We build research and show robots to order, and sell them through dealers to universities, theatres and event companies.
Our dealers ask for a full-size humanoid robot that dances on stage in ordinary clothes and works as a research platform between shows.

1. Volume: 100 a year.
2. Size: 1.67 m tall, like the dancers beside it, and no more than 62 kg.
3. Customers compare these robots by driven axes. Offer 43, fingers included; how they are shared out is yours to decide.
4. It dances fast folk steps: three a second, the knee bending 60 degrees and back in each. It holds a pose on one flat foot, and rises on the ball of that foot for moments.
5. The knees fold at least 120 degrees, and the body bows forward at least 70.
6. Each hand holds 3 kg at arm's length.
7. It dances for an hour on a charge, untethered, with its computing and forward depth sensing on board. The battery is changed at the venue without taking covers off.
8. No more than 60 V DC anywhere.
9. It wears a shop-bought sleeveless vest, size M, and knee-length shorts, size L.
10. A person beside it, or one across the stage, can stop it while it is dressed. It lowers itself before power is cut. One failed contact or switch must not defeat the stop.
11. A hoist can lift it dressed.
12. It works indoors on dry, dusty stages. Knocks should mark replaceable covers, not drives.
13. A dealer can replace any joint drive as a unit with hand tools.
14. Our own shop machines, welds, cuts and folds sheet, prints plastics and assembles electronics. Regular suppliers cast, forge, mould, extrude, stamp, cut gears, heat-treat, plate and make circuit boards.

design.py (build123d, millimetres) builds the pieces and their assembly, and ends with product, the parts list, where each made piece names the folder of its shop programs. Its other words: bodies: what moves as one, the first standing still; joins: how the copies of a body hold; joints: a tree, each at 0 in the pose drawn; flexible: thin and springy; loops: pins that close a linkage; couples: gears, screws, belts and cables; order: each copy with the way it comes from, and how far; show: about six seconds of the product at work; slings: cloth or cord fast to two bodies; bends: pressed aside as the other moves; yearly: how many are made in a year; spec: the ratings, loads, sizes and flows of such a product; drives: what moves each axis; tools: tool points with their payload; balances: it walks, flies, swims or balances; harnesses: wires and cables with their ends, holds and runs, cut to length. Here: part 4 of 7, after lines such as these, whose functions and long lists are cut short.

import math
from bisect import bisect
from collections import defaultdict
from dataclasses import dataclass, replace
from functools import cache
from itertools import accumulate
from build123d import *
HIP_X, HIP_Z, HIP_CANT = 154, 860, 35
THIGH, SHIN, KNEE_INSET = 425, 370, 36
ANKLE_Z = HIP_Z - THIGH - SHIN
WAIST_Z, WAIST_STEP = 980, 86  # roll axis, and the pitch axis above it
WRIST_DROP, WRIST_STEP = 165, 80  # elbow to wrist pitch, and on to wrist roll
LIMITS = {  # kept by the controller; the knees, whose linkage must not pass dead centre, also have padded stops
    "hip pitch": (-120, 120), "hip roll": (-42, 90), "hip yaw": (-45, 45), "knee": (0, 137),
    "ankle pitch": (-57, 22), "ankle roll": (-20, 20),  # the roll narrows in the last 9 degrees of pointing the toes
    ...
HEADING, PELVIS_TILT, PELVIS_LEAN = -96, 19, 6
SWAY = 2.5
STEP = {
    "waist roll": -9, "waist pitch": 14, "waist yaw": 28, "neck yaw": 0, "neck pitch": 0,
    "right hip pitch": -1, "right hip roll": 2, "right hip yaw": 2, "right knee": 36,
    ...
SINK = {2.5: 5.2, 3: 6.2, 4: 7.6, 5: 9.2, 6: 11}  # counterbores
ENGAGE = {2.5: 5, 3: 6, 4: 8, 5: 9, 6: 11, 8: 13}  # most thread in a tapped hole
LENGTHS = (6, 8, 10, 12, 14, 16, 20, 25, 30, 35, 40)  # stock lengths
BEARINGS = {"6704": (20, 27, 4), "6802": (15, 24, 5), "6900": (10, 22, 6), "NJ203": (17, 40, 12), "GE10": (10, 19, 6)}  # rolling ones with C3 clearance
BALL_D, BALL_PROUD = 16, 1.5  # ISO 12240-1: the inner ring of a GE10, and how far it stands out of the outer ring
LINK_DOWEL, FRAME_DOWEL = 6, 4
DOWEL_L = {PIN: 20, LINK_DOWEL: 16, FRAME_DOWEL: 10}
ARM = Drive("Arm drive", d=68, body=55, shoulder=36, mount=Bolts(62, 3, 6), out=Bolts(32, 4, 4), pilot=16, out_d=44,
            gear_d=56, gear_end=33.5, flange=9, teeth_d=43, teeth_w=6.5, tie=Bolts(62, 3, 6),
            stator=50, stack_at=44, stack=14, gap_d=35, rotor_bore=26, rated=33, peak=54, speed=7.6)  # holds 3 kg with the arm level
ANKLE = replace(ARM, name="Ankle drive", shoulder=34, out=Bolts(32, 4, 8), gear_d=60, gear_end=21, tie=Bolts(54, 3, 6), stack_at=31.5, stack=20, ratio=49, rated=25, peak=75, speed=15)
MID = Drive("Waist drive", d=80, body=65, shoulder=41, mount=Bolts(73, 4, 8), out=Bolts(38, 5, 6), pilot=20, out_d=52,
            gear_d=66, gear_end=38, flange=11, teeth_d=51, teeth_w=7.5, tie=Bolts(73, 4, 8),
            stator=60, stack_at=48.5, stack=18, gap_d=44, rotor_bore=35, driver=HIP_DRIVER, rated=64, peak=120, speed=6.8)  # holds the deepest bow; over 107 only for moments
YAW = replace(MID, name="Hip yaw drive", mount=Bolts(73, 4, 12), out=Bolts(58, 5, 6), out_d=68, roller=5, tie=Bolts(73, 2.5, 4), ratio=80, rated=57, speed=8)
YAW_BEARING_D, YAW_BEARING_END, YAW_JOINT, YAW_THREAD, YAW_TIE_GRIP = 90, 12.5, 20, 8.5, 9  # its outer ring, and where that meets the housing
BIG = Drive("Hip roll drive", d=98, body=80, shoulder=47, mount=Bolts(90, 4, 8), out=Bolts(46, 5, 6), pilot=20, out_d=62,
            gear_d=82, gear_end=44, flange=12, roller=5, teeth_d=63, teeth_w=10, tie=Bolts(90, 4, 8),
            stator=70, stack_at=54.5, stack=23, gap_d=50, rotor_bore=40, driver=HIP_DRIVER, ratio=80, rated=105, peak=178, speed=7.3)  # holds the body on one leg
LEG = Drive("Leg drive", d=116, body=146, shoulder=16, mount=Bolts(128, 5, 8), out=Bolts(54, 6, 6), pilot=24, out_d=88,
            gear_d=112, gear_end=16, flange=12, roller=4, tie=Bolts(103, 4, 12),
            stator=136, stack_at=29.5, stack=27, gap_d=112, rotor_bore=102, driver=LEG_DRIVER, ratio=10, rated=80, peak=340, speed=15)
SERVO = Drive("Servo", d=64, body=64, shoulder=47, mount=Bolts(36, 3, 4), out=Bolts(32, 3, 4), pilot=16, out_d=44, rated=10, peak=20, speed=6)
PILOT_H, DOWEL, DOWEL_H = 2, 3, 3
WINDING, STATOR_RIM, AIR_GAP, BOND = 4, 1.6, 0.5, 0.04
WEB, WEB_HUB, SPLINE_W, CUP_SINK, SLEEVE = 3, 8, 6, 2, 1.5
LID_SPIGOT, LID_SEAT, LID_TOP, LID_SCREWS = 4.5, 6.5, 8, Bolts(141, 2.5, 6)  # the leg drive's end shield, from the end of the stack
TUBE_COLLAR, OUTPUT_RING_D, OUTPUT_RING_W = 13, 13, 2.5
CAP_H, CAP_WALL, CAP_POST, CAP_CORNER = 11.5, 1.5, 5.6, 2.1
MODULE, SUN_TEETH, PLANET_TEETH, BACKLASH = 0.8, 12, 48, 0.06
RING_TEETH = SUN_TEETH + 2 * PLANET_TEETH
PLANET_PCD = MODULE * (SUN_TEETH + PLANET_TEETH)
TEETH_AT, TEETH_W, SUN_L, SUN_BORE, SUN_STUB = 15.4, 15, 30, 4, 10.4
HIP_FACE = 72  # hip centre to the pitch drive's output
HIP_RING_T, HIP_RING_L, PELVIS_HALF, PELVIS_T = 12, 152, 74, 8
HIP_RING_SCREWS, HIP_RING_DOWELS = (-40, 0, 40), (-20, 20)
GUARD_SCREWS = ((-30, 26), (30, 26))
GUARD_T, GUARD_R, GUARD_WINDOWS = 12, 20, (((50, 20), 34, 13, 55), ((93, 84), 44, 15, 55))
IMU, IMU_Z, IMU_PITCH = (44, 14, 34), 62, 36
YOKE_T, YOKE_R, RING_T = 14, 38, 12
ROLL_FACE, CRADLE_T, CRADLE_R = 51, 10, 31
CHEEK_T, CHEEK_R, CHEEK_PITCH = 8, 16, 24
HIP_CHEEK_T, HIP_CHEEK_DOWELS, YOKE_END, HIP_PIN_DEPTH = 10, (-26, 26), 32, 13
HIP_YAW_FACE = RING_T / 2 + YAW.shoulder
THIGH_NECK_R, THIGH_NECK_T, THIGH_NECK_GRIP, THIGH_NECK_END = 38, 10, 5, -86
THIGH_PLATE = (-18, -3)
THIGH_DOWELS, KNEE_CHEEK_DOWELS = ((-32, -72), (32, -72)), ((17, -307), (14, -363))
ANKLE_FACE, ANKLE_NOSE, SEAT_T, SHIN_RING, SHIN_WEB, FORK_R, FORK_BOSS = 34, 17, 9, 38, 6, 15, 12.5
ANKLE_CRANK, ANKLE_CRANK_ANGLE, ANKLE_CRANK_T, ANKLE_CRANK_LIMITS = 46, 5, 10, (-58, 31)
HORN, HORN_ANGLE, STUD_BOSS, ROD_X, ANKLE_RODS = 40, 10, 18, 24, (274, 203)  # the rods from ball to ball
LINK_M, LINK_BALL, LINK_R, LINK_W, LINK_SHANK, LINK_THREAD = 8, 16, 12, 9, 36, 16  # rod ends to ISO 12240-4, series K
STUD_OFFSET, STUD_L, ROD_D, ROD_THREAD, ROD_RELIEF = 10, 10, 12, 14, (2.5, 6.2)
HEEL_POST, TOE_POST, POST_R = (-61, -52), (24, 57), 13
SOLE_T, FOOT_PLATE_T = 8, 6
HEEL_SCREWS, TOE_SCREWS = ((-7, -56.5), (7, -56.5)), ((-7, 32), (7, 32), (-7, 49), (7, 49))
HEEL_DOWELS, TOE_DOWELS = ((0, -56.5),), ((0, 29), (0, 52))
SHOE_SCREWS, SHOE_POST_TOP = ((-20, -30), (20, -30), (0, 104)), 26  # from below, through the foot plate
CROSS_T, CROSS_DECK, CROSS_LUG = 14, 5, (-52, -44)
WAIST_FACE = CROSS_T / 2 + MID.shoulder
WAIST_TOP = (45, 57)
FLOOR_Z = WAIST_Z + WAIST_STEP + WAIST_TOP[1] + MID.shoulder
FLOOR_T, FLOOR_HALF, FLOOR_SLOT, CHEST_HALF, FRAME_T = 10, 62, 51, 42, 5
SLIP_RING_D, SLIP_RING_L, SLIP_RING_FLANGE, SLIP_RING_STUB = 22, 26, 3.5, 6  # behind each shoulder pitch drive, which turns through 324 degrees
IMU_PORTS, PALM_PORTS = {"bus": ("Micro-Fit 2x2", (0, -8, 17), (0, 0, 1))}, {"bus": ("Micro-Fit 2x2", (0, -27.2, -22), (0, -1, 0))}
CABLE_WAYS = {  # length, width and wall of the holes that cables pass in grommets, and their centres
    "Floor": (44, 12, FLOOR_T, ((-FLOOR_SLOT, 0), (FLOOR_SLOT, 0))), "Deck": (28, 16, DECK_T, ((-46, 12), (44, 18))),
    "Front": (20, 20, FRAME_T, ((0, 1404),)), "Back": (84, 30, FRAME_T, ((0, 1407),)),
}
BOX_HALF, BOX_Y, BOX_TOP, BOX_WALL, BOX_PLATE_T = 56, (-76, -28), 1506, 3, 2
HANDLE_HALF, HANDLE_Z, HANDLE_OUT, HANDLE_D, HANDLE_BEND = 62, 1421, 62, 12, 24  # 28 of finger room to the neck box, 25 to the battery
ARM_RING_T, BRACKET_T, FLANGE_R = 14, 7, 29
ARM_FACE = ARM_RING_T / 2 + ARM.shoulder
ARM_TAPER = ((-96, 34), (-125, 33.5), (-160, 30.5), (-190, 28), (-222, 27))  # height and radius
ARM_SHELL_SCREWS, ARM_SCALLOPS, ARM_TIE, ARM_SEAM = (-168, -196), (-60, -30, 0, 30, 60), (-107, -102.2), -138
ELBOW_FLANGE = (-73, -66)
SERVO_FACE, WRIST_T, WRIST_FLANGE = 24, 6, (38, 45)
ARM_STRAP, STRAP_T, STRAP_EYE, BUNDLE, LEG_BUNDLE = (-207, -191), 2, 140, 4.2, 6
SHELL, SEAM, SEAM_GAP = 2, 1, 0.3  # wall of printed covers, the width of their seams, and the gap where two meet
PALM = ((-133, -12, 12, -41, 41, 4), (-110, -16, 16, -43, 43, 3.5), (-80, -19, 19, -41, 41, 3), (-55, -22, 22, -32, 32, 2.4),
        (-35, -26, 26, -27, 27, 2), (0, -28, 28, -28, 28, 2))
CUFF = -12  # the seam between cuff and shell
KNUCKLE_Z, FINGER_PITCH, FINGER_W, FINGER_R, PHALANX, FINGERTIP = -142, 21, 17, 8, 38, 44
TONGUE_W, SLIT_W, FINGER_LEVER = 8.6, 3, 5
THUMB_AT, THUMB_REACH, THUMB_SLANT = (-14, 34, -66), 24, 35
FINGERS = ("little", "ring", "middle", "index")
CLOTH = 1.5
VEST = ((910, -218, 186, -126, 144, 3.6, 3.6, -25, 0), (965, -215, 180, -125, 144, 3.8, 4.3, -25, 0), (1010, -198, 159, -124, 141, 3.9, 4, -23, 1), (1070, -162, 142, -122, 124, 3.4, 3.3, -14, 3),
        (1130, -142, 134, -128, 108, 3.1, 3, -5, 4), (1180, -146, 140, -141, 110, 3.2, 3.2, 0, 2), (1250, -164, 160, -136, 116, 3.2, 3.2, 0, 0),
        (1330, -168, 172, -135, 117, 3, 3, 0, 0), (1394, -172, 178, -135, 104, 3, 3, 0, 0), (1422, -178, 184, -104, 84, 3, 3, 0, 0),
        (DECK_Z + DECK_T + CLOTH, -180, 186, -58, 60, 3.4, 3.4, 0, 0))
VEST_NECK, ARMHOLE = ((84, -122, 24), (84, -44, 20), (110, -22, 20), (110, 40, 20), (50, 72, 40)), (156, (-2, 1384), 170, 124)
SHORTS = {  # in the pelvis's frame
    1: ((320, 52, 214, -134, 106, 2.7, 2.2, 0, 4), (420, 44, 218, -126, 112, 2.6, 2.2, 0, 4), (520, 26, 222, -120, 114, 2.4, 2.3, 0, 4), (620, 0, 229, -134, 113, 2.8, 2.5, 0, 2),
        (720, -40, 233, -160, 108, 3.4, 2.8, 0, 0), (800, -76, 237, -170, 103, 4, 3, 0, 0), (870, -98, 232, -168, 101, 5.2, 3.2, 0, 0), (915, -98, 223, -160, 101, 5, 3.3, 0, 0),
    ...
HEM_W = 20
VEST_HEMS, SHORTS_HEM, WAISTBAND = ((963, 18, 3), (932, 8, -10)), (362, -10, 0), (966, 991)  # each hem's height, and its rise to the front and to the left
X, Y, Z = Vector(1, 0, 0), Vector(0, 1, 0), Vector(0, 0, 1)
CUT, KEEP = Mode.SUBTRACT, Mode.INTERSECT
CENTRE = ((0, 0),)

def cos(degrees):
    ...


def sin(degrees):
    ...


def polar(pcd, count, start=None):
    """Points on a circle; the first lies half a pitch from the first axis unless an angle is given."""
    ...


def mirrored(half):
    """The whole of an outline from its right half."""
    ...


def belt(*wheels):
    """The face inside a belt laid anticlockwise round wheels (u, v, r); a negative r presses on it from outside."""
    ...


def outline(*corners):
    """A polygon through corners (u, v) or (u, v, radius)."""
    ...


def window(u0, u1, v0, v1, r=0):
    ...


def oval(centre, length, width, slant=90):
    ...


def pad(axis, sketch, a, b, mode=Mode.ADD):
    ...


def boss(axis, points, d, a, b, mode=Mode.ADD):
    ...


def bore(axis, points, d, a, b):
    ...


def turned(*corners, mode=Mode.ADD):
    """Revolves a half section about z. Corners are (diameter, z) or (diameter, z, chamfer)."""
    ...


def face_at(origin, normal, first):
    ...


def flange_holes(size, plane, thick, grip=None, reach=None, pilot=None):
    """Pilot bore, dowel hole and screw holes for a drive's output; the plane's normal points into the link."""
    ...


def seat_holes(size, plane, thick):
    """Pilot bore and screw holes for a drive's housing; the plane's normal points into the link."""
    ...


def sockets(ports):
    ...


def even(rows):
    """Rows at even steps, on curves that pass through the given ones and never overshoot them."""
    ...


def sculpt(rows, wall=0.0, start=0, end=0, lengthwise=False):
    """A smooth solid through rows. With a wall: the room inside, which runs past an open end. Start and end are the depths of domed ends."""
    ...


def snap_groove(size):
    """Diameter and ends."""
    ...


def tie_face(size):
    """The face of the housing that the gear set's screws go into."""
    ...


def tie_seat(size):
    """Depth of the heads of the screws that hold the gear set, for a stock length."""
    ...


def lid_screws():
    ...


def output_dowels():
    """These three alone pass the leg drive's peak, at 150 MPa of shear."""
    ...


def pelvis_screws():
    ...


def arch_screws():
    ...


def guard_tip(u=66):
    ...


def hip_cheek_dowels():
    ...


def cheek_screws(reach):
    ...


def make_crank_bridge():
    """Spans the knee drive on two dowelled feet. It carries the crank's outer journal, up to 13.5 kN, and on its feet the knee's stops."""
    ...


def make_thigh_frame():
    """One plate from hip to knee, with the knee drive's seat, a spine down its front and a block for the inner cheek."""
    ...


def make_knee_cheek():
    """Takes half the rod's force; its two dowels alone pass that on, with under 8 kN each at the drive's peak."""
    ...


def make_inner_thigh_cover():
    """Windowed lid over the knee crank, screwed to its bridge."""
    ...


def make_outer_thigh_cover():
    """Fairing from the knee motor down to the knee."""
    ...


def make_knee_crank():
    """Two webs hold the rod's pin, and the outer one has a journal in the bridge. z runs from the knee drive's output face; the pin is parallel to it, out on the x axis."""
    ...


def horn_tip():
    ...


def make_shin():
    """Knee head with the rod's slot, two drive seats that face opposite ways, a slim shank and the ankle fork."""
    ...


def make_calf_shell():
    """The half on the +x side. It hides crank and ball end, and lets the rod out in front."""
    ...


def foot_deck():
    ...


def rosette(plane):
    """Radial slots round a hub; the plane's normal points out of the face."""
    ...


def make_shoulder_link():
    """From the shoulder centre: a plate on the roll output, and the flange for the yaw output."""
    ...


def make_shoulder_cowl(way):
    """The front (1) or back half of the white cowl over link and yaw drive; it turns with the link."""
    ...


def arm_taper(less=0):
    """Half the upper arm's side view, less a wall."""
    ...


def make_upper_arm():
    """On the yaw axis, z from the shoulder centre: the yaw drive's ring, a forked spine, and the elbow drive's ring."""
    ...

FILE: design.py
def drive_strap_eye(d):
    return (d + LEG_BUNDLE) / 2 + 0.6, 0


def make_drive_strap(d):
    with BuildPart() as strap:
        boss("z", CENTRE, d + 2 * STRAP_T, -4, 4)
        boss("z", [drive_strap_eye(d)], LEG_BUNDLE + 2 * STRAP_T, -4, 4)
        bore("z", CENTRE, d, -4, 4)
        bore("z", [drive_strap_eye(d)], LEG_BUNDLE, -4, 4)
    return strap.part


def arm_strap_eye():
    r = ARM_TAPER[3][1] + BUNDLE / 2 + 0.6
    return r * cos(STRAP_EYE), r * sin(STRAP_EYE)


def make_arm_strap():
    """Hook-and-loop strap round the upper arm and its cable."""
    with BuildPart() as strap:
        revolve(Plane.XZ * arm_taper(-STRAP_T), Axis.Z)
        boss("z", CENTRE, ARM.d, *ARM_STRAP, KEEP)
        boss("z", [arm_strap_eye()], BUNDLE + 2 * STRAP_T, *ARM_STRAP)
        revolve(Plane.XZ * arm_taper(), Axis.Z, mode=CUT)
        for turn in (0, 2 * STRAP_EYE - 180):
            add(make_upper_arm(), rotation=(0, 0, turn), mode=CUT)
        bore("z", [arm_strap_eye()], BUNDLE, *ARM_STRAP)
    return strap.part


def make_arm_tie():
    """Black band round both shells."""
    with BuildPart() as band:
        revolve(Plane.XZ * arm_taper(-1.2), Axis.Z)
        boss("z", CENTRE, 80, *ARM_TIE, KEEP)
        revolve(Plane.XZ * arm_taper(), Axis.Z, mode=CUT)
        add(make_upper_arm(), mode=CUT)
    return band.part


def angle_bracket(size, face, thick, flange, r, grip):
    """A side plate on an output at x = face, blended into a round flange across z."""
    near = min(flange, key=abs)
    corners = [(r, near, 0), (-r, near, 0)][::1 if near > 0 else -1]
    pad("x", belt((0, 0, r), *corners), face, face + thick)
    pad("z", belt((0, 0, r), (face + thick, -r, 0), (face + thick, r, 0)), *flange)
    fillet(edges().filter_by(Axis.Y).sort_by_distance((face + thick, 0, max(flange, key=abs)))[0], thick - 1)
    flange_holes(size, face_at((face, 0, 0), X, Z), thick, grip=grip)


def make_elbow_bracket():
    """From the elbow: carries the forearm actuator under its flange."""
    low, high = ELBOW_FLANGE
    with BuildPart() as bracket:
        angle_bracket(ARM, ARM_FACE, BRACKET_T, ELBOW_FLANGE, FLANGE_R, 3)
        seat_holes(SERVO, face_at((0, 0, low), Z, X), high - low)
        bore("z", polar(SERVO.mount.pcd, SERVO.mount.count), SINK[3], low + 3.5, high)
        rosette(face_at((ARM_FACE + BRACKET_T, 0, 0), X, Z))
    return bracket.part


def make_wrist_bracket():
    """Joins two outputs at right angles. It serves at the forearm and at the hand."""
    low, high = WRIST_FLANGE
    with BuildPart() as bracket:
        angle_bracket(SERVO, SERVO_FACE, WRIST_T, WRIST_FLANGE, FLANGE_R, 3)
        flange_holes(SERVO, face_at((0, 0, high), -Z, X), high - low, grip=3.5)
    return bracket.part


def wrist_waist(more=0):
    r = FLANGE_R
    return belt((0, 0, r + more), (-r, r, more), (-r, -r, more), (r, -r, more))


def wrist_strap_eye():
    return -FLANGE_R - STRAP_T, -FLANGE_R - STRAP_T


def make_wrist_strap():
    with BuildPart() as strap:
        pad("z", wrist_waist(STRAP_T), -7, 7)
        boss("z", [wrist_strap_eye()], BUNDLE + 2 * STRAP_T, -7, 7)
        pad("z", wrist_waist(), -7, 7, CUT)
        bore("z", [wrist_strap_eye()], BUNDLE, -7, 7)
    return strap.part


def make_wrist_link():
    """From the wrist pitch axis: holds both wrist actuators by their backs, crosswise."""
    seat, mid = SERVO_FACE - SERVO.shoulder, -WRIST_STEP / 2
    back = seat - WRIST_T
    with BuildPart() as link:
        pad("z", wrist_waist(), mid - 7, mid + 7)
        pad("x", belt((0, 0, FLANGE_R), (-FLANGE_R, mid + 7, 0), (FLANGE_R, mid + 7, 0)), back, seat)
        pad("y", belt((0, -WRIST_STEP, FLANGE_R), (FLANGE_R, mid - 7, 0), (-FLANGE_R, mid - 7, 0)), back, seat)
        bore("z", CENTRE, 36, mid - 7, mid + 7)
        for plane in (face_at((seat, 0, 0), -X, Z), face_at((0, seat, -WRIST_STEP), -Y, Z)):
            seat_holes(SERVO, plane, WRIST_T)
            bore(plane, polar(SERVO.mount.pcd, SERVO.mount.count), SINK[3], 3, WRIST_T)
    return link.part


# ================================================================ bought hand; digits bend about y, toward -x
def link_pin(side):
    """Where the coupling link is pinned: on the palm (-1), or on the fingertip (1), from that joint's axis."""
    return side * FINGER_LEVER * cos(40), FINGER_LEVER * sin(40)


def knuckle(plane, side, root):
    """A slit tongue with two trunnions and the link's pin, sketched on the digit's middle plane."""
    pad(plane, belt((0, 0, FINGER_R - 0.5), (0, root, FINGER_R - 1.5)), -TONGUE_W / 2, TONGUE_W / 2)
    boss(plane, CENTRE, 4, -FINGER_W / 2, FINGER_W / 2)
    bore(plane, CENTRE, 2 * FINGER_R + 1, -SLIT_W / 2, SLIT_W / 2)
    boss(plane, [link_pin(side)], 2, -SLIT_W / 2, SLIT_W / 2)


def finger_y(k):
    return (k - 1.5) * FINGER_PITCH


def palm_pad_zone():
    return outline((-50, -134), (50, -134), (50, -84), (20, -84, 6), (14, -58, 6), (-50, -66))


def make_palm():
    x, y, z = THUMB_AT
    with BuildPart() as palm:
        add(sculpt(PALM))
        pad("x", palm_pad_zone(), -40, -9, CUT)
        for k in range(len(FINGERS)):
            knuckle(Plane.XZ.shift_origin((0, 0, KNUCKLE_Z)).offset(-finger_y(k)), -1, 12)
        pad("z", belt((x, y, 12), (x, y + 30, 14), (x - 30, y + 8, 14)), z - 10.1, z + 10.1, CUT)
        boss("z", [(x, y)], 5, z - 14, z + 14)
        for end in (-1, 1):
            pad("z", belt((x, y, 6), (0, 20, 8)), z + end * 10.1, z + end * 15)
        turned((0, 0), (SERVO.pilot - BOND, 0), (SERVO.pilot - BOND, PILOT_H, 0.4), (0, PILOT_H))
        bore("z", polar(SERVO.out.pcd, SERVO.out.count), 3, -7, 0)
        sockets(PALM_PORTS)
        turned((53, CUFF), (60, CUFF), (60, CUFF + SEAM), (53, CUFF + SEAM), mode=CUT)
        for angle in range(30, 360, 60):  # the cuff's screw wells
            bore(Plane.YZ.rotated((0, 0, angle)), [(0, CUFF / 2)], 4, 26, 30)
    return palm.part


def make_palm_pad():
    with BuildPart() as rubber:
        add(sculpt(PALM))
        pad("x", palm_pad_zone(), -40, -9, KEEP)
    return rubber.part


def make_thumb_base():
    """Swings about z; the thumb's knuckle stands out along x."""
    with BuildPart() as base:
        pad("z", belt((0, 0, 11), (6, 0, 9)), -10, 10)
        knuckle(Plane(Pos(THUMB_REACH, 0, 0) * Rot(0, -THUMB_SLANT, 0) * Plane.XZ.location), -1, 12)
        bore("z", CENTRE, 5.1, -10, 10)
    return base.part


def make_phalanx():
    with BuildPart() as phalanx:
        pad("y", belt((0, 0, FINGER_R), (0, -PHALANX, FINGER_R)), -FINGER_W / 2, FINGER_W / 2)
        fillet(phalanx.faces().filter_by(Axis.Y).edges(), 3)
        for z0, z1 in ((-11, 11), (-PHALANX - 11, 11 - PHALANX)):
            pad("y", window(-10, 10, z0, z1), -TONGUE_W / 2 - 0.1, TONGUE_W / 2 + 0.1, CUT)
        pad("y", window(-6, 6, -PHALANX, 0), -SLIT_W / 2, SLIT_W / 2, CUT)
        bore("y", [(0, 0), (0, -PHALANX)], 4.1, -FINGER_W, FINGER_W)
    return phalanx.part


def fingertip_body():
    with BuildPart() as tip:
        pad("y", belt((0, -16, 7.5), (-12, 6 - FINGERTIP, 6), (0, -23, 7.5)), 0.5 - FINGER_W / 2, FINGER_W / 2 - 0.5)
        fillet(tip.faces().filter_by(Axis.Y).edges(), 4)
    return tip.part


def fingertip_pad_zone():
    return outline((-20, -20), (-4, -22), (-11, -50), (-30, -50))


def make_fingertip():
    with BuildPart() as tip:
        add(fingertip_body())
        knuckle(Plane.XZ, 1, -12)
        pad("y", fingertip_pad_zone(), -FINGER_W, FINGER_W, CUT)
    return tip.part


def make_fingertip_pad():
    with BuildPart() as rubber:
        add(fingertip_body())
        pad("y", fingertip_pad_zone(), -FINGER_W, FINGER_W, KEEP)
    return rubber.part


def finger_link_length():
    return math.hypot(2 * link_pin(1)[0], PHALANX)


def make_finger_link():
    ends = [(0, 0), (0, -finger_link_length())]
    with BuildPart() as link:
        pad("y", belt(*[(*p, 2.2) for p in ends]), 0.1 - SLIT_W / 2, SLIT_W / 2 - 0.1)
        bore("y", ends, 2.06, -SLIT_W, SLIT_W)
    return link.part


def left(piece):
    """The left-hand twin of a piece."""
    with BuildPart() as twin:
        add(piece.mirror(Plane.YZ))
    return twin.part


def make_left_thigh_frame():
    return left(make_thigh_frame())


def make_left_knee_crank():
    return left(make_knee_crank())


def make_left_crank_bridge():
    return left(make_crank_bridge())


def make_left_knee_cheek():
    return left(make_knee_cheek())


def make_left_inner_thigh_cover():
    return left(make_inner_thigh_cover())


def make_left_outer_thigh_cover():
    return left(make_outer_thigh_cover())


def make_left_shin():
    return left(make_shin())


def make_left_shoulder_link():
    return left(make_shoulder_link())


def make_left_shoulder_cowl(way):
    return left(make_shoulder_cowl(way))


def make_left_calf_shell():
    return left(make_calf_shell())


# ================================================================ bought clothes
@cache
def drape(rows, less=0):
    """The room that a tube of cloth encloses; with less, what lies inside the cloth."""
    sections = []
    for z, x0, x1, y0, y1, behind, ahead, twist, folds in even(rows):
        points = []
        for angle in range(0, 360, 10):
            fullness = ahead if angle < 180 else behind
            r, out = (abs(cos(angle)) ** fullness + abs(sin(angle)) ** fullness) ** (-1 / fullness), folds * sin(6 * angle + z / 3) - less
            x, y = (x0 + x1) / 2 + ((x1 - x0) / 2 + out) * r * cos(angle), (y0 + y1) / 2 + ((y1 - y0) / 2 + out) * r * sin(angle)
            points.append(Vector(x, y, z).rotate(Axis.Z, twist))
        sections.append(Wire([Edge.make_spline(points, periodic=True, parameters=list(range(len(points) + 1)))]))
    return Solid.make_loft(sections)


def hem(z, to_front, to_left):
    return Plane(origin=(0, 0, z), z_dir=Z.rotate(Axis.X, to_front).rotate(Axis.Y, to_left))


def make_vest():
    """Sleeveless, in the chest's frame. Its shoulders lie on the deck; handle, buttons and hoist eyes stand in its neck."""
    side, centre, length, width = ARMHOLE
    with BuildPart() as vest:
        add(drape(VEST))
        add(drape(VEST, CLOTH).moved(Pos(0, 0, -CLOTH)), mode=CUT)
        for edge in VEST_HEMS:
            split(bisect_by=hem(*edge))
        pad("z", outline(*mirrored(VEST_NECK)), HANDLE_Z - HANDLE_D, BOX_TOP, CUT)
        for hand in (-1, 1):
            pad("x", oval(centre, length, width), hand * side, hand * 2 * side, CUT)
    return vest.part


def waistline(cloth=0):
    """Stretched over the pelvis guard and the inertial unit."""
    half, back, front = guard_tip()[0] + GUARD_R + cloth, -PELVIS_HALF - PELVIS_T - IMU[1] - cloth, PELVIS_HALF + PELVIS_T + GUARD_T + cloth
    return outline(*mirrored([(half, back, 30 + cloth), (half, front, 4 + cloth)]))


def make_waistband():
    with BuildPart() as band:
        pad("z", waistline(CLOTH), *WAISTBAND)
        pad("z", waistline(), *WAISTBAND, CUT)
    return band.part


def make_shorts(side, keep):
    """One half, from the waistband down (top), or the hem of its leg (bottom)."""
    with BuildPart() as panel:
        add(drape(SHORTS[side]))
        add(drape(SHORTS[side], CLOTH).moved(Pos(0, 0, -CLOTH)), mode=CUT)
        split(bisect_by=hem(*SHORTS_HEM))
        split(bisect_by=hem(*SHORTS_HEM).offset(HEM_W), keep=keep)
        add(drape(SHORTS[-side], CLOTH).moved(Pos(0, 0, -CLOTH)) if side > 0 else drape(SHORTS[-side]), mode=CUT)
        pad("z", waistline(CLOTH), *WAISTBAND, CUT)
    return panel.part


# ================================================================ placing: copies, bodies, joints and the order of assembly
SIDES = {1: "right", -1: "left"}
PLACES = defaultdict(list)  # piece: where its copies stand
BODIES = defaultdict(list, pelvis=[])
POSED = {}  # body: its move from standing straight into the dance step
UNITS = {}  # joint: the body, place and copy of its drive's sockets
JOINTS, JOINS, COUPLES, LOOPS, DRIVES, TOOLS = [], [], [], [], [], []
ORDER, COVERS = [], []  # steps before and after the wiring
STAGES = {}  # a state of the assembly: the copy that completes it


def sided(v, s):
    v = Vector(v)
    return Vector(s * v.X, v.Y, v.Z)


def spot(origin, z=Z, x=None, s=1):
    """A place on the right side, or its mirror image on the left."""
    x = x if x is not None else (Y if abs(Vector(z).X) > 0.5 else X)
    return Plane(origin=sided(origin, s), x_dir=sided(x, s), z_dir=sided(z, s)).location


def point(place, p=(0, 0, 0)):
    return (place * Pos(p)).position


def direction(place, v):
    return point(place, v) - place.position


def listed(v):
    return [round(c, 5) for c in v]


def swing(at, axis, angle):
    return Pos(at) * Location((0, 0, 0), axis, angle) * Pos(-Vector(at))


def hinge(name, on, moves, at, axis, s=1, angle=None, limits=None):
    """Adds a joint and poses the body that it moves. The robot's own axes take angle and limits from the tables."""
    at, axis = sided(at, s), sided(axis, s) * s
    if angle is None:
        angle, limits = STEP[name], LIMITS[name.removeprefix(SIDES[s] + " ")]
    POSED[moves] = POSED[on] * swing(at, axis, angle)
    JOINTS.append({"name": name, "type": "hinge", "on": on, "moves": moves, "at": listed(point(POSED[on], at)), "axis": listed(direction(POSED[on], axis))})
    if limits:
        JOINTS[-1]["range"] = [round(end - angle, 2) for end in limits]


def copy(piece, body, place):
    PLACES[piece].append(POSED[body] * place)
    BODIES[body].append(f"{piece}-{len(PLACES[piece])}")
    return BODIES[body][-1]


def last(piece, body):
    return next(name for name in reversed(BODIES[body]) if name.startswith(piece + "-"))


def step(steps, names, body, way, travel=60):
    first = steps is not COVERS and not any("put" in earlier for earlier in steps)
    steps.append({"put": names} if first else {"put": names, "from": listed(direction(POSED[body], way)), "travel": travel})


def way_in(body, *legs):
    """A way in of several straight moves, from the place outward."""
    return [listed(direction(POSED[body], leg)) for leg in legs]


def fit(steps, piece, body, place, way=Z, travel=60, join=None):
    """Places one copy, which comes from that way in its own frame."""
    name = copy(piece, body, place)
    step(steps, [name], body, direction(place, way), travel)
    if join:
        JOINS.append([name, *join])
    return name


def fit_group(steps, name, inner, body, way, travel=60):
    steps.append({"group": name, "steps": inner})
    step(steps, ["@" + name], body, way, travel)


def screws(steps, body, place, points, m, grip, most=None, well=12):
    """Cap screws through a grip into holes tapped in the place's xy plane; the heads lie toward +z."""
    length = max(n for n in LENGTHS if n <= grip + (most or ENGAGE[m]))
    step(steps, [copy(f"Screw M{m}x{length}", body, place * Pos(u, v, grip)) for u, v in points], body, direction(place, Z), length + well)


def facing(place, axis, face, way, points):
    """A place on a link's face, with z out of it, and the link's hole centres as seen from there."""
    normal = {"x": X, "y": Y, "z": Z}[axis]
    plane = Plane(spot(normal * face, normal * way))
    centres = [{"x": (face, u, v), "y": (u, face, v), "z": (u, v, face)}[axis] for u, v in points]
    return place * plane.location, [tuple(plane.to_local_coords(Vector(c)))[:2] for c in centres]


def dowels(steps, body, place, points, pressed_in, d=LINK_DOWEL):
    names = [copy(f"Dowel {d}x{DOWEL_L[d]}", body, place * Pos(u, v, -DOWEL_L[d] / 2)) for u, v in points]
    step(steps, names, body, direction(place, Z), DOWEL_L[d])
    JOINS.extend([name, pressed_in, "press"] for name in names)


def tapping_screws(steps, body, place, points, grip, length):
    step(steps, [copy(f"Tapping screw 2.9x{length}", body, place * Pos(u, v, grip)) for u, v in points], body, direction(place, Z), length + 2)


def grommets(steps, name, axis, face):
    """Buttoned into the holes of a plate of the chest that starts at that face."""
    places = [spot((u, v, face), Z, Y) if axis == "z" else spot((u, face, v), Y) for u, v in CABLE_WAYS[name][3]]
    step(steps, [copy(name + " grommet", "chest", place) for place in places], "chest", direction(places[0], Z), 15)


def bearing(steps, number, place, outer, inner, way=Z, travel=40):
    """Outer and inner: the body and the copy that each ring is pressed to. Gives both rings, the outer first."""
    rings = [copy(f"Bearing {number} outer ring", outer[0], place),
             copy(f"Bearing {number} inner ring", inner[0], POSED[inner[0]].inverse() * POSED[outer[0]] * place)]
    JOINS.extend([ring, seat, "press"] for ring, (_, seat) in zip(rings, (outer, inner)) if seat)
    step(steps, rings, outer[0], direction(place, way), travel)
    return rings


def bolt_case(steps, size, body, place, grip, well=12):
    seat = place * Pos(0, 0, size.shoulder) * Rot(180 * (size is LEG), 0, 0)
    screws(steps, body, seat, polar(size.mount.pcd, size.mount.count), size.mount.m, grip, well=well)


def bolt_output(steps, size, body, place, grip, well=12, most=None):
    screws(steps, body, place * Rot(180, 0, 0), polar(size.out.pcd, size.out.count), size.out.m, grip, most, well)


def rate(joint, by, size, speed=None, **more):
    DRIVES.append({"joint": joint, "by": by, "rated": size.rated, "peak": size.peak, "speed": round(math.degrees(speed or size.speed)), "brake": False, **more})


def rotor_hinge(joint, case, place, angle=0):
    """The rotor's own hinge, about the same direction as the joint that it drives."""
    axis = direction(POSED[case].inverse(), next(j["axis"] for j in JOINTS if j["name"] == joint))
    own = direction(place, Z)
    hinge(joint + " rotor", case, joint + " rotor", place.position, own * math.copysign(1, own.dot(axis)), angle=angle)
    return joint + " rotor"


def fit_stator(steps, size, case, rear, housing):
    pair = [copy(f"{size.name} {part}", case, rear * Pos(0, 0, size.stack_at)) for part in ("stator", "winding")]
    step(steps, pair, case, direction(rear, Z))
    JOINS.append([pair[0], housing, "glue"])
    return pair[1]


def fit_electronics(steps, size, joint, case, rear, winding, slip_ring=None):
    """Slip ring: the body and the tube that turn its rotor, if the drive has one."""
    kind, seat, lid = size.driver.name, rear * Pos(0, 0, size.board_at), []
    board = fit(steps, kind + " board", case, seat, join=(winding, "solder"))
    cap = fit(lid, kind + " cap", case, seat)
    fit(lid, kind + " gap pad", case, seat, -Z, 10, (cap, "glue"))
    fit_group(steps, joint + " cap set", lid, case, direction(seat, Z))
    if slip_ring:
        out, tube = slip_ring
        pair = [copy("Slip ring " + part, body, seat * Pos(0, 0, CAP_H)) for part, body in (("case", case), ("rotor", out))]
        step(steps, pair, case, direction(seat, Z), 30)
        JOINS.append([pair[1], tube, "glue"])
    screws(steps, case, seat, size.cap_screws, 2.5, CAP_H + SLIP_RING_FLANGE if slip_ring else CAP_H - 2.5)
    UNITS[joint] = (size, case, seat, board)


def geared_drive(size, joint, case, out, place, clock, dowel=None, axis=None, slip_ring=False, **more):
    """Builds a strain wave or ankle drive and gives its steps. Clock turns stator, board and cap; dowel is the side where the output's dowel lies."""
    steps, n, rear, motor = [], size.name, place * Rot(0, 0, clock), MID if size is YAW else size
    output = place if dowel is None else spot(place.position, direction(place, Z), dowel)
    rotor = rotor_hinge(joint, case, place)
    housing = fit(steps, n + " housing", case, place)
    _, front_ring = bearing(steps, "6802", place * Pos(0, 0, size.gear_end + 1), (case, housing), (rotor, None))
    fit(steps, "Snap ring", case, place * Pos(0, 0, snap_groove(size)[1]), join=(housing, "snap"))
    shaft = fit(steps, motor.name + " rotor shaft", rotor, place, join=(front_ring, "press"))
    magnets = fit(steps, motor.name + " magnet ring", rotor, place * Pos(0, 0, size.stack_at), join=(shaft, "glue"))
    winding = fit_stator(steps, motor, case, rear, housing)
    bearing(steps, "6802", place * Pos(0, 0, size.stack_end + 1), (case, None), (rotor, shaft))
    fit(steps, "Wave spring", case, place * Pos(0, 0, size.stack_end + 6))
    fit(steps, (ARM if size is ANKLE else motor).name + " end shield", case, rear * Pos(0, 0, size.stack_end), join=(housing, "press"))
    nose = place * Pos(0, 0, size.gear_end - SPLINE_W)
    if size is ANKLE:
        gears = [copy("Ankle gearbox input", rotor, nose), copy("Ankle gearbox carrier", out, output), copy("Ankle gearbox case", case, place)]
        flange, ratio = gears[1], size.ratio
    else:
        gears = [copy(n + " wave generator", rotor, nose), copy(n + " flexspline", out, place), copy(n + " output bearing inner ring", out, output),
                 *[copy(f"{n} {part}", case, place) for part in ("circular spline", "output bearing outer ring", "lip seal")]]
        flange, ratio = gears[2], -size.ratio if any(j["name"] == joint and j["on"] == case for j in JOINTS) else size.ratio
    step(steps, gears, case, direction(place, -Z))
    JOINS.append([gears[0], shaft, "press"])
    tied, grip = (Pos(0, 0, YAW_JOINT), YAW_TIE_GRIP) if size is YAW else (Pos(0, 0, tie_face(size)) * Rot(180, 0, 0), tie_face(size) - tie_seat(size))
    screws(steps, case, place * tied, polar(size.tie.pcd, size.tie.count, 0), size.tie.m, grip)
    core, magnet = ("Ankle encoder spindle", "Leg output encoder ring") if size is ANKLE else (motor.name + " output tube", "Output encoder ring")
    tube = fit(steps, core, out, place, -Z, 100, (flange, "glue"))
    fit(steps, "Rotor encoder ring", rotor, place * Pos(0, 0, size.board_at), join=(shaft, "glue"))
    fit(steps, magnet, out, place * Pos(0, 0, size.board_at - 0.5 - OUTPUT_RING_W), join=(tube, "glue"))
    fit_electronics(steps, size, joint, case, rear, winding, slip_ring and (out, tube))
    COUPLES.append({"follows": rotor, "drive": joint, "ratio": ratio, "between": gears[:2], "unit": True})
    rate(axis or joint, [winding, magnets], size, **more)
    return steps

def leg_drive(joint, case, out, place, clock, angle, axis=None, dowel=0):
    """Builds a planetary drive whose joint stands at that angle, and gives its steps."""
    steps, rear = [], place * Rot(0, 0, clock)
    rotor = rotor_hinge(joint, case, place, LEG.ratio * angle)
    about = direction(POSED[case].inverse(), JOINTS[-1]["axis"])
    housing = fit(steps, "Leg drive housing", case, place)
    ring = fit(steps, "Ring gear", case, place, -Z)

    front = []
    carrier = fit(front, "Planet carrier", out, place * Rot(0, 0, dowel))
    race = [copy("Leg drive output bearing inner ring", out, place), copy("Leg drive output bearing outer ring", case, place), copy("Leg drive lip seal", case, place)]
    step(front, race, case, direction(place, -Z))
    JOINS.append([race[0], carrier, "press"])
    dowels(front, out, place * Rot(0, 0, dowel) * Rot(180, 0, 0), output_dowels(), carrier)
    spindle = fit(front, "Encoder spindle", out, place, -Z, 80, (carrier, "glue"))
    for k in range(3):
        seat, body = place * Rot(0, 0, dowel + 60 + 120 * k) * Pos(PLANET_PCD / 2, 0, TEETH_AT) * Rot(0, 0, -dowel * RING_TEETH / PLANET_TEETH), f"{joint} planet {k + 1}"
        hinge(body, out, body, seat.position, about, angle=-angle * RING_TEETH / PLANET_TEETH)
        planet = fit(front, "Planet gear", body, seat)
        fit(front, "Needle bearing HK1015", body, seat, join=(planet, "press"))
        fit(front, "Planet pin", out, seat * Pos(0, 0, TEETH_W + 0.2), join=(carrier, "press"))
        COUPLES.append({"follows": body, "drive": joint, "ratio": -RING_TEETH / PLANET_TEETH, "between": [planet, ring], "planet": True})
    fit_group(steps, joint + " carrier", front, case, direction(place, -Z), 80)
    screws(steps, case, place * Pos(0, 0, LEG.gear_end) * Rot(180, 0, 0), polar(LEG.tie.pcd, LEG.tie.count, 0), LEG.tie.m, LEG.gear_end - tie_seat(LEG))

    spinning, in_mesh = [], place * Rot(0, 0, LEG.ratio * dowel + 180 / SUN_TEETH)
    hub = fit(spinning, "Rotor hub", rotor, in_mesh)
    sun = fit(spinning, "Sun gear", rotor, in_mesh * Pos(0, 0, TEETH_AT), -Z, join=(hub, "press"))
    magnets = fit(spinning, "Leg drive magnet ring", rotor, place * Pos(0, 0, LEG.stack_at), join=(hub, "glue"))
    fit_group(steps, joint + " rotor set", spinning, case, direction(place, Z))
    winding = fit_stator(steps, LEG, case, rear, housing)
    inner_ring, _ = bearing(steps, "6704", place * Pos(0, 0, LEG.stack_end - 9), (case, None), (rotor, hub))
    shield = fit(steps, "Leg drive end shield", case, rear * Pos(0, 0, LEG.stack_end))
    screws(steps, case, place * Pos(0, 0, LEG.stack_end + LID_SEAT), lid_screws(), LID_SCREWS.m, LID_TOP - LID_SEAT)
    JOINS.append([inner_ring, shield, "press"])
    bearing(steps, "6704", place * Pos(0, 0, LEG.stack_end + 1), (case, shield), (rotor, hub))
    fit(steps, "Leg rotor encoder ring", rotor, place * Pos(0, 0, LEG.board_at), join=(hub, "glue"))
    fit(steps, "Leg output encoder ring", out, place * Pos(0, 0, LEG.board_at - 0.5 - OUTPUT_RING_W), join=(spindle, "glue"))
    fit_electronics(steps, LEG, joint, case, rear, winding)
    COUPLES.append({"follows": rotor, "drive": joint, "ratio": LEG.ratio, "between": [sun, planet], "planet": True})
    rate(axis or joint, [winding, magnets], LEG)
    return steps


def servo(steps, kind, joint, case, out, place, way, clock=0, speed=None):
    pair = [copy(kind + " actuator case", case, place * Rot(0, 0, clock)), copy(kind + " actuator output", out, place)]
    step(steps, pair, case, direction(place, way))
    UNITS[joint] = (SERVO, case, place * Rot(0, 0, clock), pair[0])
    rate(joint, pair, SERVO, speed)


# ---------------------------------------------------------------- both soles flat on the floor
HIP, KNEE, ANKLE_AT = Vector(HIP_X, 0, HIP_Z), Vector(HIP_X - KNEE_INSET, 0, HIP_Z - THIGH), Vector(HIP_X - KNEE_INSET, 0, ANKLE_Z)
HIP_AXIS, HIP_UP = Vector(cos(HIP_CANT), 0, -sin(HIP_CANT)), Vector(sin(HIP_CANT), 0, cos(HIP_CANT))


def stand():
    """Poses the pelvis."""
    pelvis = Rot(0, 0, HEADING) * Rot(PELVIS_TILT, PELVIS_LEAN, 0) * Pos(0, 0, -HIP_Z)

    def shin(s):
        place = pelvis
        for name, at, axis in (("hip pitch", HIP, HIP_AXIS), ("hip roll", HIP, -Y), ("hip yaw", HIP, Z), ("knee", KNEE, -X)):
            place = place * swing(sided(at, s), sided(axis, s) * s, STEP[f"{SIDES[s]} {name}"])
        return place

    level, straight, bent = point(shin(1), ANKLE_AT).Z, 10, 90
    while bent - straight > 1e-4:
        STEP["left knee"] = knee = (straight + bent) / 2
        straight, bent = (knee, bent) if point(shin(-1), sided(ANKLE_AT, -1)).Z < level else (straight, knee)
    down = Pos(0, 0, ANKLE_Z - level)
    near, far = (point(down * shin(s), sided(ANKLE_AT, s)) for s in SIDES)
    sway = swing(near, far - near, SWAY)
    for s, side in SIDES.items():
        up = direction((sway * shin(s)).inverse(), Z)
        STEP[side + " ankle pitch"], STEP[side + " ankle roll"] = math.degrees(math.atan2(-up.Y, up.Z)), s * math.degrees(math.asin(up.X))
    POSED["pelvis"] = sway * down * pelvis


# ---------------------------------------------------------------- pelvis and waist
def build_pelvis():
    roll, pitch, base = Vector(0, 0, WAIST_Z), Vector(0, 0, WAIST_Z + WAIST_STEP), Pos(0, 0, HIP_Z)
    hinge("waist roll", "pelvis", "waist cross", roll, Y)
    hinge("waist pitch", "waist cross", "waist yoke", pitch, -X)
    hinge("waist yaw", "waist yoke", "chest", pitch + Z * WAIST_TOP[1], Z)
    roll_drive, pitch_drive, yaw_drive = spot(roll + Y * WAIST_FACE, -Y, Z), spot(pitch + X * WAIST_FACE, -X, Z), spot(pitch + Z * WAIST_TOP[1], Z, Y)

    fit(ORDER, "Pelvis front", "pelvis", base)
    waist = []
    cross = fit(waist, "Waist cross", "waist cross", Pos(roll))
    pin = fit(waist, "Dowel 10x16", "waist cross", spot(pitch + X * CROSS_LUG[1], -X), join=(cross, "press"))
    idle = spot(pitch + X * (CROSS_LUG[0] - 1), -X, Z)
    bearing(waist, "6900", idle, ("waist yoke", None), ("waist cross", pin))
    for joint, out, place, clock in (("waist roll", "pelvis", roll_drive, 0), ("waist pitch", "waist yoke", pitch_drive, 190)):
        fit_group(waist, joint + " drive", geared_drive(MID, joint, "waist cross", out, place, clock), "waist cross", direction(place, -Z), 90)
        bolt_case(waist, MID, "waist cross", place, CROSS_T)
    fit_group(ORDER, "waist", waist, "pelvis", -Y)
    bolt_output(ORDER, MID, "pelvis", roll_drive, 7)

    for s, side in SIDES.items():
        joint, inner = side + " hip pitch", []
        hinge(joint, "pelvis", side + " hip yoke", HIP - HIP_AXIS * HIP_FACE, HIP_AXIS, s)
        place, seat = spot(HIP - HIP_AXIS * HIP_FACE, -HIP_AXIS, Y, s), spot(HIP - HIP_AXIS * (HIP_FACE + LEG.shoulder), -HIP_AXIS, HIP_UP, s)
        ring = fit(inner, "Hip ring", "pelvis", seat)
        for way in (-1, 1):
            dowels(inner, "pelvis", *facing(seat, "y", way * PELVIS_HALF, way, [(u, -HIP_RING_T / 2) for u in HIP_RING_DOWELS]), ring)
        fit_group(inner, joint + " drive", leg_drive(joint, "pelvis", side + " hip yoke", place, -120 * s, STEP[joint]), "pelvis", direction(place, Z))
        bolt_case(inner, LEG, "pelvis", place, 8)
        fit(inner, "Hip arch", "pelvis", seat)
        screws(inner, "pelvis", seat, arch_screws(), 4, 5, well=40)
        fit_group(ORDER, side + " hip", inner, "pelvis", -Y, 170)
    screws(ORDER, "pelvis", *facing(base, "y", PELVIS_HALF, 1, pelvis_screws()), 5, PELVIS_T)
    STAGES["pelvis open"] = ORDER[-1]["put"][0]
    fit(ORDER, "Pelvis back", "pelvis", base, -Y)
    screws(ORDER, "pelvis", *facing(base, "y", -PELVIS_HALF, -1, pelvis_screws()), 5, PELVIS_T)
    outside = PELVIS_HALF + PELVIS_T
    fit(ORDER, "Pelvis guard", "pelvis", base * Pos(0, outside, 0), Y)
    screws(ORDER, "pelvis", *facing(base, "y", outside, 1, GUARD_SCREWS), 4, 6)
    fit(ORDER, "Inertial unit", "pelvis", base * Pos(0, -outside, IMU_Z), -Y)
    screws(ORDER, "pelvis", *facing(base, "y", -outside, -1, mirrored([(IMU_PITCH / 2, IMU_Z)])), 3, 3)

    yoke = []
    fit(yoke, "Waist yoke", "waist yoke", Pos(pitch))
    fit_group(yoke, "waist yaw drive", geared_drive(MID, "waist yaw", "chest", "waist yoke", yaw_drive, 180), "chest", Z)
    bolt_output(yoke, MID, "waist yoke", yaw_drive, 7)
    fit_group(ORDER, "waist top", yoke, "waist yoke", X, 110)
    bolt_output(ORDER, MID, "waist yoke", pitch_drive, 5)
    fit(ORDER, "Waist cheek", "waist yoke", idle, travel=20)
    screws(ORDER, "waist yoke", idle, cheek_screws(sum(WAIST_TOP) / 2), 5, CHEEK_T)
    dowel_to_back(ORDER, "floor", fit(ORDER, "Chest floor", "chest", Pos(0, 0, FLOOR_Z)))
    bolt_case(ORDER, MID, "chest", yaw_drive, FLOOR_T)
    grommets(ORDER, "Floor", "z", FLOOR_Z)


# ---------------------------------------------------------------- legs
def build_hip(s):
    side = SIDES[s]
    yoke, cradle, thigh = side + " hip yoke", side + " hip cradle", side + " thigh"
    hinge(side + " hip roll", yoke, cradle, HIP - Y * ROLL_FACE, -Y, s)
    hinge(side + " hip yaw", cradle, thigh, HIP - Z * HIP_YAW_FACE, Z, s)
    centre = Pos(sided(HIP, s))
    roll_drive, yaw_drive = spot(HIP - Y * ROLL_FACE, -Y, HIP_AXIS, s), spot(HIP - Z * HIP_YAW_FACE, Z, Y, s)
    canted = centre * Rot(0, 90 - s * (90 - HIP_CANT), 0)
    angle = fit(ORDER, "Hip yoke", yoke, canted, X)
    bolt_output(ORDER, LEG, yoke, spot(HIP - HIP_AXIS * HIP_FACE, -HIP_AXIS, Y, s), 7.5)
    pair, bare, front = [], [], spot(HIP + Y * ROLL_FACE, Y, -HIP_AXIS, s)
    fit_group(pair, side + " hip roll drive", geared_drive(BIG, side + " hip roll", yoke, cradle, roll_drive, 120 * s, X), yoke, Y)
    body = fit(bare, "Hip cradle", cradle, centre)
    pin = fit(bare, "Dowel 10x22", cradle, spot(HIP + Y * (ROLL_FACE - HIP_PIN_DEPTH), Y, X, s), join=(body, "press"))
    bearing(bare, "GE10", front * Pos(0, 0, BALL_PROUD), (yoke, None), (cradle, pin))  # pressed by its inner ring, flush with the pin's end
    fit_group(pair, side + " hip cradle set", bare, cradle, Y)
    bolt_output(pair, BIG, cradle, spot(HIP - Y * ROLL_FACE, -Y, X, s), 5)
    fit_group(pair, side + " hip yaw drive", geared_drive(YAW, side + " hip yaw", cradle, thigh, yaw_drive, -83 * s, Y * s), cradle, -Z, 90)
    screws(pair, cradle, yaw_drive * Pos(0, 0, YAW_JOINT), polar(YAW.mount.pcd, YAW.mount.count), YAW.mount.m, YAW.shoulder - YAW_JOINT + RING_T)
    fit_group(ORDER, side + " hip drives", pair, yoke, Y, 220)
    bolt_case(ORDER, BIG, yoke, roll_drive, RING_T)
    dowels(ORDER, yoke, *facing(canted, "y", ROLL_FACE, 1, hip_cheek_dowels()), angle)
    fit(ORDER, "Hip cheek", yoke, front, travel=20)
    screws(ORDER, yoke, front, cheek_screws(HIP_FACE - YOKE_T / 2), 6, HIP_CHEEK_T)
    neck = fit(ORDER, "Thigh neck", thigh, spot(HIP, Z, X, s), -Z)
    dowels(ORDER, thigh, *facing(centre, "x", s * THIGH_PLATE[1], -s, THIGH_DOWELS), neck)
    bolt_output(ORDER, YAW, thigh, yaw_drive, THIGH_NECK_GRIP, 45)


def build_foot(s):
    """Gives the steps of the bare foot, and its cross."""
    side, steps = SIDES[s], []
    cross_body, foot = side + " ankle cross", side + " foot"
    hinge(side + " ankle pitch", side + " shin", cross_body, ANKLE_AT, X, s)
    hinge(side + " ankle roll", cross_body, foot, ANKLE_AT, Y, s)
    centre, width = Pos(sided(ANKLE_AT, s)), BEARINGS["GE10"][2]
    cross = fit(steps, "Ankle cross", cross_body, centre * spot((0, 0, 0), Y, X))
    for piece, way, y, pins in (("Heel post", -Y, HEEL_POST[1], HEEL_DOWELS), ("Toe post", Y, TOE_POST[0], TOE_DOWELS)):
        ring, _ = bearing(steps, "GE10", centre * spot((0, y, 0), way), (foot, None), (cross_body, cross))
        post = fit(steps, piece, foot, centre, way, 4 * width, (ring, "press"))
        dowels(steps, foot, *facing(centre, "z", foot_deck(), -1, pins), post, FRAME_DOWEL)
    fit(steps, "Foot plate", foot, centre * Pos(0, 0, SOLE_T - ANKLE_Z), -Z)
    screws(steps, foot, *facing(centre, "z", foot_deck(), -1, HEEL_SCREWS + TOE_SCREWS), 4, FOOT_PLATE_T)
    return steps, cross


def close_foot(steps, s):
    foot, centre = SIDES[s] + " foot", Pos(sided(ANKLE_AT, s))
    floor = centre * Pos(0, 0, -ANKLE_Z)
    steps.append({"put": [copy("Shoe", foot, floor)], "path": way_in(foot, Z * 25, Y * 15 + Z * 65)})
    tapping_screws(steps, foot, *facing(centre, "z", foot_deck(), -1, SHOE_SCREWS), FOOT_PLATE_T, 16)
    fit(steps, "Sole", foot, floor, -Z, join=(last("Foot plate", foot), "glue"))


def build_ankle_rod(steps, foot_steps, s, name, hand, centre, length):
    """One ankle drive with crank and rod; hand is the side of the shin that they lie on. The lower ball link goes on before the shoe."""
    side = SIDES[s]
    shin, foot, crank, rod = (f"{side} {part}" for part in ("shin", "foot", name + " ankle crank", name + " ankle rod"))
    hub, lever = sided(KNEE, s) + Vector(hand * ROD_X, *centre), Vector(0, cos(ANKLE_CRANK_ANGLE), sin(ANKLE_CRANK_ANGLE)) * ANKLE_CRANK
    horn = sided(ANKLE_AT, s) + Vector(hand * ROD_X, *horn_tip())
    low = point(POSED[shin].inverse() * POSED[foot], horn)
    span = low - hub
    opening = math.acos((span.length ** 2 + ANKLE_CRANK ** 2 - length ** 2) / (2 * ANKLE_CRANK * math.hypot(span.Y, span.Z)))
    angle = math.degrees(math.atan2(span.Z, span.Y) + opening) - ANKLE_CRANK_ANGLE
    face = hub + X * hand * (ANKLE_FACE - ROD_X)
    hinge(crank, shin, crank, face, X, angle=angle, limits=ANKLE_CRANK_LIMITS)
    place = spot(face, X * -hand, Y)
    axis, other = [f"{side} ankle {turn}" for turn in ("pitch", "roll")][::hand * s]
    gain = 2 * (HORN if hand == s else ROD_X) / ANKLE_CRANK  # each axis is rated with the other idle, as they share both motors
    both = {"with": other, "rated": round(gain * ANKLE.rated), "peak": round(gain * ANKLE.peak)}
    fit_group(steps, crank + " drive", geared_drive(ANKLE, crank, shin, crank, place, 180, lever, axis, **both), shin, X * hand)
    bolt_case(steps, ANKLE, shin, place, SEAT_T)

    high = point(swing(hub, X, angle), hub + lever)
    down = (low - high).normalized()
    flat = (X - down * down.X).normalized()
    POSED[rod] = POSED[shin]
    JOINTS.append({"name": rod, "type": "ball", "on": crank, "moves": rod, "at": listed(point(POSED[shin], high)), "axis": listed(direction(POSED[shin], X)),
                   "range": {"tilt": [-4, 4], "lean": [-4, 4], "turn": [round(angle - end, 2) for end in ANKLE_CRANK_LIMITS[::-1]]}})
    LOOPS.append({"between": [rod, foot], "type": "ball", "at": listed(point(POSED[foot], horn)), "axis": listed(direction(POSED[foot], X))})
    inner = []
    fit(inner, f"{name.capitalize()} ankle rod", rod, spot(high + down * LINK_SHANK, down, flat))
    fit(inner, "Lock nut M8", rod, spot(high + down * LINK_SHANK, down, down.cross(flat)), -Z, 20)
    step(inner, [copy("Ball link eye", rod, spot(high, down, flat)), copy("Ball link stud", crank, spot(hub + lever, X * hand))], rod, -down, 20)
    step(foot_steps, [copy("Ball link eye", rod, spot(low, -down, flat)), copy("Ball link stud", foot, spot(horn, X * -hand))], foot, X * hand, 20)
    steps.extend([{"group": rod + " set", "steps": inner}, {"put": [f"@{rod} set"], "path": way_in(shin, down * -(ROD_THREAD + 1), X * hand * 40)}])
    fit(steps, "Ankle crank", crank, spot(face, X * hand, lever), travel=20)
    bolt_output(steps, ANKLE, crank, spot(face, X * -hand, lever), 5)
